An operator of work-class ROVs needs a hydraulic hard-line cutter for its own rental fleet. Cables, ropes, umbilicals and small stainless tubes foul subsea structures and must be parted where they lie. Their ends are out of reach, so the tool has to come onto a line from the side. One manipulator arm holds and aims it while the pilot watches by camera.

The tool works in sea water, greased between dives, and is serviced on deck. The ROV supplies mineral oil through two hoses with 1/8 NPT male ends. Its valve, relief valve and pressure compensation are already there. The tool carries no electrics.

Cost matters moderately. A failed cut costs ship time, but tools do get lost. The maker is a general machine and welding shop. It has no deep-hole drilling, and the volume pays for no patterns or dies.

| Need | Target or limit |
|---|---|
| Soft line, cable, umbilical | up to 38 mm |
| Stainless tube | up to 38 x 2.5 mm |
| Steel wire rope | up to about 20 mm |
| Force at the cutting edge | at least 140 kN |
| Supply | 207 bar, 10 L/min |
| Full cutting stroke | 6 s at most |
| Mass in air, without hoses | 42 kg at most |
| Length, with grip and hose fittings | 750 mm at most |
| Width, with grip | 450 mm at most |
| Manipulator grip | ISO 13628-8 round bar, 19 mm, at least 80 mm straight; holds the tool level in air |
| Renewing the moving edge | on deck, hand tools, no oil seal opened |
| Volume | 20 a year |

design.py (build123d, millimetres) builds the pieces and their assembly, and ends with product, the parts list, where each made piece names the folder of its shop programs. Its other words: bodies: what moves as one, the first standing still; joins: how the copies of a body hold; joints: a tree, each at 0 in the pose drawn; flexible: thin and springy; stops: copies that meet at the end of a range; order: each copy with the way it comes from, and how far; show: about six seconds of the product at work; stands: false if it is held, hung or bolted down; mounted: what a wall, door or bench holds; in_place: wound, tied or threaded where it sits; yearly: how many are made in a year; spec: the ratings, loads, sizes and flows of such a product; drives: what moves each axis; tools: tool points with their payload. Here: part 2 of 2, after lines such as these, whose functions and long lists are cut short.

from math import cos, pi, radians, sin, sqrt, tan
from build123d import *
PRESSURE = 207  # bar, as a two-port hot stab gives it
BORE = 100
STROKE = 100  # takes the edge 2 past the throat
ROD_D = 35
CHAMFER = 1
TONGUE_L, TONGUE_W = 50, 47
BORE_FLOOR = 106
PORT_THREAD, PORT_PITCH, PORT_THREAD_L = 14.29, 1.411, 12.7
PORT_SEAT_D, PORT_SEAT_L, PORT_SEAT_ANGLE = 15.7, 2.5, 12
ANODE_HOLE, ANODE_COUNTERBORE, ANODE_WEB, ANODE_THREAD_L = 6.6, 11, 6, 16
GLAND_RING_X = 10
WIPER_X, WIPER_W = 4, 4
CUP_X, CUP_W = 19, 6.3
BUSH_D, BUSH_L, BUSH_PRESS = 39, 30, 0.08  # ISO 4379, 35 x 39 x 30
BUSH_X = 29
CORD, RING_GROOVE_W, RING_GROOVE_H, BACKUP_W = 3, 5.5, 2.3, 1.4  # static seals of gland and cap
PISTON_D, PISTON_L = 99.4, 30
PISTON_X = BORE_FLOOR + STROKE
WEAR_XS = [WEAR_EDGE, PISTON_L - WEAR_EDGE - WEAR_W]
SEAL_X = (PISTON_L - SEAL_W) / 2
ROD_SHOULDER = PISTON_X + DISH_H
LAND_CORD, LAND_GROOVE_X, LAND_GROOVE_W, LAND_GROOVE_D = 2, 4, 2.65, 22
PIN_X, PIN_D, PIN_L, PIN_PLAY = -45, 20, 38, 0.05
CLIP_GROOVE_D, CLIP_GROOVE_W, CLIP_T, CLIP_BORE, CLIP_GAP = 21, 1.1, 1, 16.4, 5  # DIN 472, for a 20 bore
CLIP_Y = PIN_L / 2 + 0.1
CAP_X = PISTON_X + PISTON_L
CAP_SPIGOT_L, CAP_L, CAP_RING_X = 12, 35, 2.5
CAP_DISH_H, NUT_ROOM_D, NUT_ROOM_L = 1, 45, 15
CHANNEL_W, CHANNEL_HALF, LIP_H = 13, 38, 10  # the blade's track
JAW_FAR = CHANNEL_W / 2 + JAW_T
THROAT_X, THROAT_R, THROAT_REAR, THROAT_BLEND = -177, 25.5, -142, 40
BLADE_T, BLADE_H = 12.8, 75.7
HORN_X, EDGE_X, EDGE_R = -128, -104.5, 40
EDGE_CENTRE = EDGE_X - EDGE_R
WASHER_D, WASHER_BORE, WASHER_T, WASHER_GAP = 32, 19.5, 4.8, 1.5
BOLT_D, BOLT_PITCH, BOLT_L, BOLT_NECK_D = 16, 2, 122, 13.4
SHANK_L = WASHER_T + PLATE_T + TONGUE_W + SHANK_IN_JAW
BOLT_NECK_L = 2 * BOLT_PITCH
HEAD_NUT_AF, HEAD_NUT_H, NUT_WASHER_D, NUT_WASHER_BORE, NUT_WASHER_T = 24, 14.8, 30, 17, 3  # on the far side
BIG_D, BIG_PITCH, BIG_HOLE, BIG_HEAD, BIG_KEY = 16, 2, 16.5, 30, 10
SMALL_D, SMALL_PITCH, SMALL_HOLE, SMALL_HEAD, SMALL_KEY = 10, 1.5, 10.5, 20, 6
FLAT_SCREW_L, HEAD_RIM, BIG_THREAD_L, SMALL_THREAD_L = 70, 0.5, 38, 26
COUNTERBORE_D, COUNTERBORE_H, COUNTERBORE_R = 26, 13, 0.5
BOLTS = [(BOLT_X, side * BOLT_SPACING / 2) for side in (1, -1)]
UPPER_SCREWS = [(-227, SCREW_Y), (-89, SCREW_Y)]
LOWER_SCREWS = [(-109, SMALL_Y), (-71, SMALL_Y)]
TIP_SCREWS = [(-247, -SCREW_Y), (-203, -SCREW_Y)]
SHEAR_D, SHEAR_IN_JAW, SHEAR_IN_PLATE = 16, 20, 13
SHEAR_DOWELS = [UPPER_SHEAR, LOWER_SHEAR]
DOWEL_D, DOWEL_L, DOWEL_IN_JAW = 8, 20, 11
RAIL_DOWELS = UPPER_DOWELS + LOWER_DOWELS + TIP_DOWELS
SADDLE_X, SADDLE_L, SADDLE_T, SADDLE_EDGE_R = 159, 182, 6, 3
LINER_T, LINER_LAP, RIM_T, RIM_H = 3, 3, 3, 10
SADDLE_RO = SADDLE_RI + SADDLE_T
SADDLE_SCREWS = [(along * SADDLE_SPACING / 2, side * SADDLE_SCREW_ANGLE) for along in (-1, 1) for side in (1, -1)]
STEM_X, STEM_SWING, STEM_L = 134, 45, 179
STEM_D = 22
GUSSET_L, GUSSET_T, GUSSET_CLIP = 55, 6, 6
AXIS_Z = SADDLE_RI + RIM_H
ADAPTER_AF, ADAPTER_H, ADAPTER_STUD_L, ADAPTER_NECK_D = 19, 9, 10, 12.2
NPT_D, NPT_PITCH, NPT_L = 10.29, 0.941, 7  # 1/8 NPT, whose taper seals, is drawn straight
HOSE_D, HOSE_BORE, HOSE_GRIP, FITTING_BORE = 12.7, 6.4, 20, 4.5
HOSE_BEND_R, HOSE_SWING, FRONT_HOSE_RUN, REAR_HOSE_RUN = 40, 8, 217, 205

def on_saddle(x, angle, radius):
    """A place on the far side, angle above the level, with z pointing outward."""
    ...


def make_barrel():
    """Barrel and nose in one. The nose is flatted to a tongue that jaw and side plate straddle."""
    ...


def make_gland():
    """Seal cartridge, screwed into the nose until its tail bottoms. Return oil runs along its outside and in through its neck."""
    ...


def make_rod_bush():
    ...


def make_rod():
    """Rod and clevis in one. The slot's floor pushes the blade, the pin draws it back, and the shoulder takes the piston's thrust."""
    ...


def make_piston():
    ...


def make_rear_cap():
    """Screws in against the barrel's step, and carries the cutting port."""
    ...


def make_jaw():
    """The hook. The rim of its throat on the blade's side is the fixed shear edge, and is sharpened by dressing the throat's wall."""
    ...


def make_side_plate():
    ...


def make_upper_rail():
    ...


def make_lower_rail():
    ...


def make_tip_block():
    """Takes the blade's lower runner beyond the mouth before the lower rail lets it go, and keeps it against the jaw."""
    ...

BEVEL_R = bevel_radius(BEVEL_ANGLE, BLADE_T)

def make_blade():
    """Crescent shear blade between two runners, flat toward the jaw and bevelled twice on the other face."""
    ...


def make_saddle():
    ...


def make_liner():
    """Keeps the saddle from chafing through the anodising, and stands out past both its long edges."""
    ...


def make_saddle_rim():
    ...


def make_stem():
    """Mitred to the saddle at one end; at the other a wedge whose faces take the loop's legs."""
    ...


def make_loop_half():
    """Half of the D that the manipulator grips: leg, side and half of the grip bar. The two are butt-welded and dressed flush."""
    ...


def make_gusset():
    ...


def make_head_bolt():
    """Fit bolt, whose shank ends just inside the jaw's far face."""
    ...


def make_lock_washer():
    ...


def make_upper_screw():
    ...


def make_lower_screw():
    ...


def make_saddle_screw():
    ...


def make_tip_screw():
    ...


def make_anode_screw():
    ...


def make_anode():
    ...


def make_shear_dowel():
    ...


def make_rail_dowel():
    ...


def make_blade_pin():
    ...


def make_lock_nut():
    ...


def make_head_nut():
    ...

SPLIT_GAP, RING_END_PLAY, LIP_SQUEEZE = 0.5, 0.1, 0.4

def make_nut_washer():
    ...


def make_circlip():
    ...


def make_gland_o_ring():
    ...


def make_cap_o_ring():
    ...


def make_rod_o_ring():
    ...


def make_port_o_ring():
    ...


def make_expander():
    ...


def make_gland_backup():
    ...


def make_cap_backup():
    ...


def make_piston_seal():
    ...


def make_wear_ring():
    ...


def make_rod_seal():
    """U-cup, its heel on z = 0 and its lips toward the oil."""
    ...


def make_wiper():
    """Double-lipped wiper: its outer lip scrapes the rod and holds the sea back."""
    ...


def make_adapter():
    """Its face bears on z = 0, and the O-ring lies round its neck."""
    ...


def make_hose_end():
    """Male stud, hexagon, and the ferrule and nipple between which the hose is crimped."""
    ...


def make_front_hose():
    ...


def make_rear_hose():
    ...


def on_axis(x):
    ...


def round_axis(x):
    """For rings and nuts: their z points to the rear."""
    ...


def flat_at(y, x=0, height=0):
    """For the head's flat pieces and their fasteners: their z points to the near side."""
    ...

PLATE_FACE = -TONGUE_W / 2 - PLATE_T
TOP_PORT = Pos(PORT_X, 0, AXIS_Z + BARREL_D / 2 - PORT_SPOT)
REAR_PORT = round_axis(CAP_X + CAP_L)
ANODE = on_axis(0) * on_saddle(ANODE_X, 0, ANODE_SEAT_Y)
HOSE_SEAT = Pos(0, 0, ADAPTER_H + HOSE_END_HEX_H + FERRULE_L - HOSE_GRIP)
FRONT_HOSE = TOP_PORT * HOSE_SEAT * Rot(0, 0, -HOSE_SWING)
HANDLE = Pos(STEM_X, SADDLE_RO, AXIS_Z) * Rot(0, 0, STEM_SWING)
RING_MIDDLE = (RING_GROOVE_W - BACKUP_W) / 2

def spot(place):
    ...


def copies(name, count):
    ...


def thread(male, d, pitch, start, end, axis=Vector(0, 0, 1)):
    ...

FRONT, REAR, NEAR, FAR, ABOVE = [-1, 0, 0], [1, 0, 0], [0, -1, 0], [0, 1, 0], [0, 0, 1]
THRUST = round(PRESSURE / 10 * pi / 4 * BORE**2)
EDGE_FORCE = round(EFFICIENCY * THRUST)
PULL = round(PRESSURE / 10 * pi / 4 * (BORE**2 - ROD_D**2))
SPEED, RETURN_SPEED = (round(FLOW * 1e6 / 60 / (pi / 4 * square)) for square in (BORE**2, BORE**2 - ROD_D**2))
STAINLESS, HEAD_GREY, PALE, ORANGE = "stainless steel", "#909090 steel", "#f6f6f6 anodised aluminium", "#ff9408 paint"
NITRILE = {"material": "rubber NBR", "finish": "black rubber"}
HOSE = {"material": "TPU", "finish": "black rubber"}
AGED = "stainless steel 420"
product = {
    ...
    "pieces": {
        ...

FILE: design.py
        "Head bolt": {"folder": "head_bolt", "material": AGED, "finish": STAINLESS,
                      "threads": [thread(True, BOLT_D, BOLT_PITCH, -SHANK_L - BOLT_NECK_L, -BOLT_L)]},
        "Shear dowel": {"folder": "shear_dowel", "material": AGED, "finish": STAINLESS},
        "Blade pin": {"folder": "blade_pin", "material": AGED, "finish": STAINLESS},
        "Head nut": {"bought": "ISO4032 M16", "material": "stainless steel 316", "finish": STAINLESS},
        "Nut washer": {"bought": "ISO7089 M16", "material": "stainless steel 316", "finish": STAINLESS},
        "Lock washer": {"bought": "split lock washer ASME B18.21.1 3/4 in", "material": "stainless steel 316", "finish": STAINLESS},
        "Upper screw": {"bought": "countersunk socket screw DIN 7991 M16x70 A4-80", "material": "stainless steel 316", "finish": HEAD_GREY,
                        "threads": [thread(True, BIG_D, BIG_PITCH, BIG_THREAD_L - FLAT_SCREW_L, -FLAT_SCREW_L)]},
        "Lower screw": {"bought": "countersunk socket screw DIN 7991 M10x70 A4-80", "material": "stainless steel 316", "finish": STAINLESS,
                        "threads": [thread(True, SMALL_D, SMALL_PITCH, SMALL_THREAD_L - FLAT_SCREW_L, -FLAT_SCREW_L)]},
        "Tip screw": {"bought": "ISO4762 M16x35", "material": "stainless steel 316", "finish": STAINLESS},
        "Saddle screw": {"bought": "ISO10642 M8x20", "material": "stainless steel 316", "finish": STAINLESS},
        "Rail dowel": {"bought": "hardened dowel pin ISO 8734 8x20, martensitic stainless C1", "material": "stainless steel 420", "finish": STAINLESS},
        "Circlip": {"bought": "internal circlip DIN 472 20x1, stainless", "material": "stainless spring steel 301", "finish": STAINLESS, "flexible": True},
        "Anode": {"bought": "zinc button anode 40 x 12 for an M6 screw, MIL-DTL-18001", "material": "zinc", "finish": "zinc"},
        "Anode screw": {"bought": "ISO4762 M6x20", "material": "stainless steel 316", "finish": STAINLESS},
        "Lock nut": {"bought": "ISO4035 M24x1.5", "finish": STAINLESS},
        "Gland O-ring": {"bought": "ORING 44x3", **NITRILE},
        "Cap O-ring": {"bought": "ORING 95x3", **NITRILE},
        "Rod O-ring": {"bought": "ORING 22x2", **NITRILE},
        "Port O-ring": {"bought": "ORING 12x2", **NITRILE},
        "Expander": {"bought": "ORING 85x5.3", **NITRILE},
        "Gland backup": {"bought": "split backup ring 44.4 x 49 x 1.4", "material": "PTFE", "finish": "white plastic", "flexible": True},
        "Cap backup": {"bought": "split backup ring 95.4 x 100 x 1.4", "material": "PTFE", "finish": "white plastic", "flexible": True},
        "Piston seal": {"bought": "piston seal ring for a 100 bore, polyurethane, 400 bar", "material": "TPU", "finish": "yellow rubber"},
        "Wear ring": {"bought": "split wear ring 97 x 100 x 5.4, bronze-filled PTFE tape", "material": "PTFE", "finish": "brown plastic", "flexible": True},
        "Rod seal": {"bought": "U-cup rod seal 35 x 43 x 5.8, polyurethane, 400 bar", "material": "TPU", "finish": "blue rubber"},
        "Wiper": {"bought": "double-lip wiper seal 35 x 43 x 7, polyurethane", "material": "TPU", "finish": "blue rubber"},
        "Adapter": {"bought": "hydraulic adapter 9/16-18 O-ring boss to 1/8 NPT female, 345 bar", "material": "stainless steel 316", "finish": HEAD_GREY,
                    "threads": [thread(True, PORT_THREAD, PORT_PITCH, -PORT_SEAT_L, -ADAPTER_STUD_L),
                                thread(False, NPT_D, NPT_PITCH, ADAPTER_H, ADAPTER_H - NPT_L - CHAMFER)]},
        "Hose end": {"bought": "crimp hose fitting, 1/8 NPT male swivel, for 1/4 in hose, 345 bar", "material": "steel", "finish": "#d8d870 zinc steel",
                     "threads": [thread(True, NPT_D, NPT_PITCH, 0, -NPT_L)]},
        "Front hose": {"bought": "thermoplastic hydraulic hose 1/4 in, SAE 100R18, 210 bar, bend radius 32, 300 long", **HOSE},
        "Rear hose": {"bought": "thermoplastic hydraulic hose 1/4 in, SAE 100R18, 210 bar, bend radius 32, 225 long", **HOSE},
    },
    "bodies": {
        "frame": ["Barrel-1"],
        "ram": ["Rod-1", "Piston-1", "Lock nut-1", "Rod O-ring-1", "Expander-1", "Piston seal-1", *copies("Wear ring", 2),
                "Blade-1", "Blade pin-1", *copies("Circlip", 2)],
    },
    "joins": [
        ["Rod bush-1", "Gland-1", "press"],
        *[[dowel, "Jaw-1", "press"] for dowel in copies("Shear dowel", 2) + copies("Rail dowel", 4)],
        # TIG, 316L filler: 3 mm fillets on the rims, 6 mm all round stem, gusset and legs; the grip bar's ends are ground to a V and welded through
        *[[piece, "Saddle-1", "weld"] for piece in ("Saddle rim-1", "Saddle rim-2", "Stem-1", "Gusset-1")],
        ["Gusset-1", "Stem-1", "weld"],
        *[[half, "Stem-1", "weld"] for half in copies("Loop half", 2)],
        ["Loop half-1", "Loop half-2", "weld"],
        ["Front hose-1", "Hose end-1", "crimp"],
        ["Rear hose-1", "Hose end-2", "crimp"],
    ],
    "joints": [{"name": "Blade", "type": "slide", "on": "frame", "moves": "ram", "at": spot(on_axis(BUSH_X + BUSH_L / 2)), "axis": FRONT, "range": [0, STROKE]}],
    "stops": [{"joint": "blade", "at": 0, "between": ["Piston-1", "Rear cap-1"]},
              {"joint": "blade", "at": STROKE, "between": ["Piston-1", "Barrel-1"]}],
    # Supply: oil at 207 bar and 10 L/min from a four-way, three-position valve on the ROV; its centre position stops and holds the blade.
    # Cut: rear hose, cap port, piston side. Return: front hose, top port, gallery, gland's neck, rod way, rod side.
    # There are no wires, boards or sensors.
    "drives": [{"joint": "blade", "by": ["Barrel-1", "Piston-1"], "rated": EDGE_FORCE, "peak": THRUST, "speed": SPEED}],
    "tools": [{"on": "Blade-1", "at": spot(on_axis(EDGE_X)), "payload_kg": 0}],  # it cuts, and lifts nothing
    # Gland, nuts and socket screws go in with medium thread locker; the head nuts take 160 N m. The cap's thread and the bolts' shanks
    # are filled with a sealing anti-seize paste, and the blade's track and the jaw's ground face are packed with grease.
    "order": [
        {"put": ["Barrel-1"]},
        {"group": "gland", "steps": [
            {"put": ["Gland-1"]},
            {"put": ["Rod bush-1"], "from": REAR, "travel": 65},
            {"put": ["Rod seal-1"], "from": FRONT, "travel": 30},
            {"put": ["Wiper-1"], "from": FRONT, "travel": 20},
            {"put": ["Gland backup-1"], "in_place": "opened"},
            {"put": ["Gland O-ring-1"], "from": FRONT, "travel": 25}]},
        {"put": ["@gland"], "from": FRONT, "travel": 145},
        {"group": "rod", "steps": [
            {"put": ["Rod-1"]},
            {"put": ["Rod O-ring-1"], "from": REAR, "travel": 45},
            {"put": ["Circlip-1"], "from": FAR, "travel": 15}]},
        {"put": ["@rod"], "from": FRONT, "travel": 310},  # threaded end first: the clevis passes no seal
        {"group": "piston", "steps": [
            {"put": ["Piston-1"]},
            {"put": ["Expander-1"], "from": REAR, "travel": 30},
            {"put": ["Piston seal-1"], "in_place": "opened"},  # an endless ring that is stretched on
            {"put": copies("Wear ring", 2), "in_place": "opened"}]},
        {"put": ["@piston"], "from": REAR, "travel": 70},  # by a pin spanner, while the tongue's window keeps the clevis from turning
        {"put": ["Lock nut-1"], "from": REAR, "travel": 40},
        {"group": "cap", "steps": [
            {"put": ["Rear cap-1"]},
            {"put": ["Cap backup-1"], "in_place": "opened"},
            {"put": ["Cap O-ring-1"], "from": FRONT, "travel": 15}]},
        {"put": ["@cap"], "from": REAR, "travel": 40},
        {"put": ["Blade-1"], "from": FRONT, "travel": 55},
        {"put": ["Blade pin-1"], "from": NEAR, "travel": 50},
        {"put": ["Circlip-2"], "from": NEAR, "travel": 15},
        {"group": "jaw", "steps": [
            {"put": ["Jaw-1"]},
            {"put": copies("Shear dowel", 2) + copies("Rail dowel", 4), "from": NEAR, "travel": 45}]},
        {"put": ["@jaw"], "from": FAR, "travel": 80},
        {"put": ["Upper rail-1", "Lower rail-1", "Tip block-1"], "from": NEAR, "travel": 55},
        {"put": copies("Tip screw", 2), "from": NEAR, "travel": 60},
        {"put": ["Side plate-1"], "from": NEAR, "travel": 60},
        {"put": copies("Lock washer", 2), "from": NEAR, "travel": 40},
        {"put": copies("Head bolt", 2), "from": NEAR, "travel": 130},
        {"put": copies("Upper screw", 2) + copies("Lower screw", 2), "from": NEAR, "travel": 80},
        {"put": copies("Nut washer", 2), "from": FAR, "travel": 35},
        {"put": copies("Head nut", 2), "from": FAR, "travel": 35},
        {"put": ["Anode-1"], "from": FAR, "travel": 20},
        {"put": ["Anode screw-1"], "from": FAR, "travel": 35},
        {"group": "handle", "steps": [
            {"put": ["Saddle-1"]},
            {"put": ["Stem-1"], "from": FAR, "travel": 30},
            {"put": ["Gusset-1"], "from": REAR, "travel": 110},
            {"put": copies("Saddle rim", 2), "from": FAR, "travel": 90},
            {"put": ["Loop half-1"], "from": ABOVE, "travel": 40},
            {"put": ["Loop half-2"], "from": [0, 0, -1], "travel": 40}]},
        {"put": ["Liner-1"], "from": FAR, "travel": 90},
        {"put": ["@handle"], "from": FAR, "travel": 90},
        *[{"put": [f"Saddle screw-{n}"], "from": [0, round(cos(radians(angle)), 4), round(sin(radians(angle)), 4)], "travel": 30}
          for n, (_, angle) in enumerate(SADDLE_SCREWS, 1)],
        *[step for n, hose, way in ((1, "Front hose-1", ABOVE), (2, "Rear hose-1", REAR)) for step in (
            {"put": [f"Port O-ring-{n}"], "from": way, "travel": 15},
            {"put": [f"Adapter-{n}"], "from": way, "travel": 20},
            {"group": f"hose {n}", "steps": [{"put": [f"Hose end-{n}"]}, {"put": [hose], "from": way, "travel": 30}]},
            {"put": [f"@hose {n}"], "from": way, "travel": 20})],
    ],
    "show": [{"move": {"blade": STROKE}, "seconds": round(STROKE / SPEED, 1), "steady": True},
             {"move": {"blade": 0}, "seconds": round(STROKE / RETURN_SPEED, 1), "steady": True}],
    "stands": False,
    "mounted": copies("Loop half", 2),  # the ROV's manipulator grips the loop, and nothing is bolted down
    "spec": {
        "grams": 34000,
        "work": [{"drive": "blade", "by": "fluid", "out": "blade", "travel": STROKE, "newtons": 140000, "rated": EDGE_FORCE}],
        "loads": [{"in": "Barrel-1", "bar": PRESSURE}, {"in": "Rear cap-1", "bar": PRESSURE},
                  {"on": "Jaw-1", "newtons": THRUST, "way": FRONT, "at": spot(flat_at(CHANNEL_W, THROAT_X - THROAT_R))},
                  {"on": "Blade-1", "newtons": PULL, "way": FRONT, "at": spot(on_axis(EDGE_CENTRE + BEVEL_R))}],  # scrap wedged behind the bevel
        "flows": [
            {"of": "oil", "bar": PRESSURE, "bore": 4, "in": spot(REAR_PORT * HOSE_SEAT * Pos(0, 0, REAR_HOSE_RUN)),
             "out": spot(on_axis(CAP_X + NUT_ROOM_L - CHAMFER))},
            {"of": "oil", "bar": PRESSURE, "bore": 4, "in": spot(FRONT_HOSE * Pos(FRONT_HOSE_RUN, 0, HOSE_GRIP + HOSE_BEND_R)),
             "out": spot(on_axis(BORE_FLOOR + STROKE / 2) * Pos(0, 0, (BORE + ROD_D) / 4))}],
    },
}

if __name__ == "__main__":
    saddle_rim, wear_ring, port_o_ring, adapter, hose_end = make_saddle_rim(), make_wear_ring(), make_port_o_ring(), make_adapter(), make_hose_end()
    head_bolt, lock_washer, upper_screw, lower_screw = make_head_bolt(), make_lock_washer(), make_upper_screw(), make_lower_screw()
    tip_screw, saddle_screw, shear_dowel, rail_dowel = make_tip_screw(), make_saddle_screw(), make_shear_dowel(), make_rail_dowel()
    loop_half, circlip, nut_washer, head_nut = make_loop_half(), make_circlip(), make_nut_washer(), make_head_nut()
    assembly = Compound(children=[
        on_axis(0) * make_barrel(),  # Barrel-1
        on_axis(0) * make_gland(),  # Gland-1
        on_axis(BUSH_X) * make_rod_bush(),  # Rod bush-1
        round_axis(WIPER_X) * make_wiper(),  # Wiper-1
        round_axis(CUP_X) * make_rod_seal(),  # Rod seal-1
        round_axis(GLAND_RING_X) * make_gland_backup(),  # Gland backup-1
        round_axis(GLAND_RING_X + BACKUP_W + RING_MIDDLE) * make_gland_o_ring(),  # Gland O-ring-1
        on_axis(0) * make_rod(),  # Rod-1
        round_axis(ROD_SHOULDER + LAND_GROOVE_X + LAND_GROOVE_W / 2) * make_rod_o_ring(),  # Rod O-ring-1
        on_axis(PISTON_X) * make_piston(),  # Piston-1
        round_axis(PISTON_X + PISTON_L / 2) * make_expander(),  # Expander-1
        round_axis(PISTON_X + SEAL_X + RING_END_PLAY) * make_piston_seal(),  # Piston seal-1
        *[round_axis(PISTON_X + x + RING_END_PLAY) * wear_ring for x in WEAR_XS],  # Wear ring
        round_axis(CAP_X) * make_lock_nut(),  # Lock nut-1
        on_axis(CAP_X) * make_rear_cap(),  # Rear cap-1
        round_axis(CAP_X + CAP_RING_X + RING_MIDDLE) * make_cap_o_ring(),  # Cap O-ring-1
        round_axis(CAP_X + CAP_RING_X + RING_GROOVE_W - BACKUP_W) * make_cap_backup(),  # Cap backup-1
        flat_at(BLADE_T / 2) * make_blade(),  # Blade-1
        flat_at(PIN_L / 2, PIN_X) * make_blade_pin(),  # Blade pin-1
        *[flat_at(side * (CLIP_Y + CLIP_GROOVE_W / 2) + CLIP_T / 2, PIN_X) * circlip for side in (1, -1)],  # Circlip
        flat_at(JAW_FAR) * make_jaw(),  # Jaw-1
        *[flat_at(CHANNEL_W / 2 + SHEAR_IN_JAW, *at) * shear_dowel for at in SHEAR_DOWELS],  # Shear dowel
        *[flat_at(CHANNEL_W / 2 + DOWEL_IN_JAW, *at) * rail_dowel for at in RAIL_DOWELS],  # Rail dowel
        flat_at(CHANNEL_W / 2) * make_upper_rail(),  # Upper rail-1
        flat_at(CHANNEL_W / 2) * make_lower_rail(),  # Lower rail-1
        flat_at(CHANNEL_W / 2) * make_tip_block(),  # Tip block-1
        flat_at(-TONGUE_W / 2) * make_side_plate(),  # Side plate-1
        *[flat_at(PLATE_FACE, *at) * upper_screw for at in UPPER_SCREWS],  # Upper screw
        *[flat_at(PLATE_FACE, *at) * lower_screw for at in LOWER_SCREWS],  # Lower screw
        *[flat_at(COUNTERBORE_H - TONGUE_W / 2, *at) * tip_screw for at in TIP_SCREWS],  # Tip screw
        *[flat_at(PLATE_FACE, *at) * Rot(0, 0, 200) * lock_washer for at in BOLTS],  # Lock washer
        *[flat_at(PLATE_FACE - WASHER_T, *at) * head_bolt for at in BOLTS],  # Head bolt
        *[flat_at(JAW_FAR + NUT_WASHER_T, *at) * nut_washer for at in BOLTS],  # Nut washer
        *[flat_at(JAW_FAR + NUT_WASHER_T + HEAD_NUT_H, *at) * head_nut for at in BOLTS],  # Head nut
        ANODE * make_anode(),  # Anode-1
        ANODE * Pos(0, 0, ANODE_WEB) * make_anode_screw(),  # Anode screw-1
        on_axis(SADDLE_X) * make_liner(),  # Liner-1
        on_axis(SADDLE_X) * make_saddle(),  # Saddle-1
        *[on_axis(SADDLE_X + x) * Plane.YZ.location * saddle_rim for x in (-SADDLE_L / 2 - RIM_T, SADDLE_L / 2)],  # Saddle rim
        *[on_axis(SADDLE_X) * on_saddle(x, angle, SADDLE_RO) * saddle_screw for x, angle in SADDLE_SCREWS],  # Saddle screw
        HANDLE * make_stem(),  # Stem-1
        *[HANDLE * Pos(STEM_L, 0, 0) * Rot(turn, 0, 0) * loop_half for turn in (0, 180)],  # Loop half
        Pos(STEM_X + STEM_D / 2 / sin(radians(STEM_SWING)), SADDLE_RO, AXIS_Z - GUSSET_T / 2) * make_gusset(),  # Gusset-1
        *[port * Pos(0, 0, -PORT_SEAT_L / 2) * port_o_ring for port in (TOP_PORT, REAR_PORT)],  # Port O-ring
        *[port * adapter for port in (TOP_PORT, REAR_PORT)],  # Adapter
        *[port * Pos(0, 0, ADAPTER_H) * hose_end for port in (TOP_PORT, REAR_PORT)],  # Hose end
        FRONT_HOSE * make_front_hose(),  # Front hose-1
        REAR_PORT * HOSE_SEAT * make_rear_hose(),  # Rear hose-1
    ])
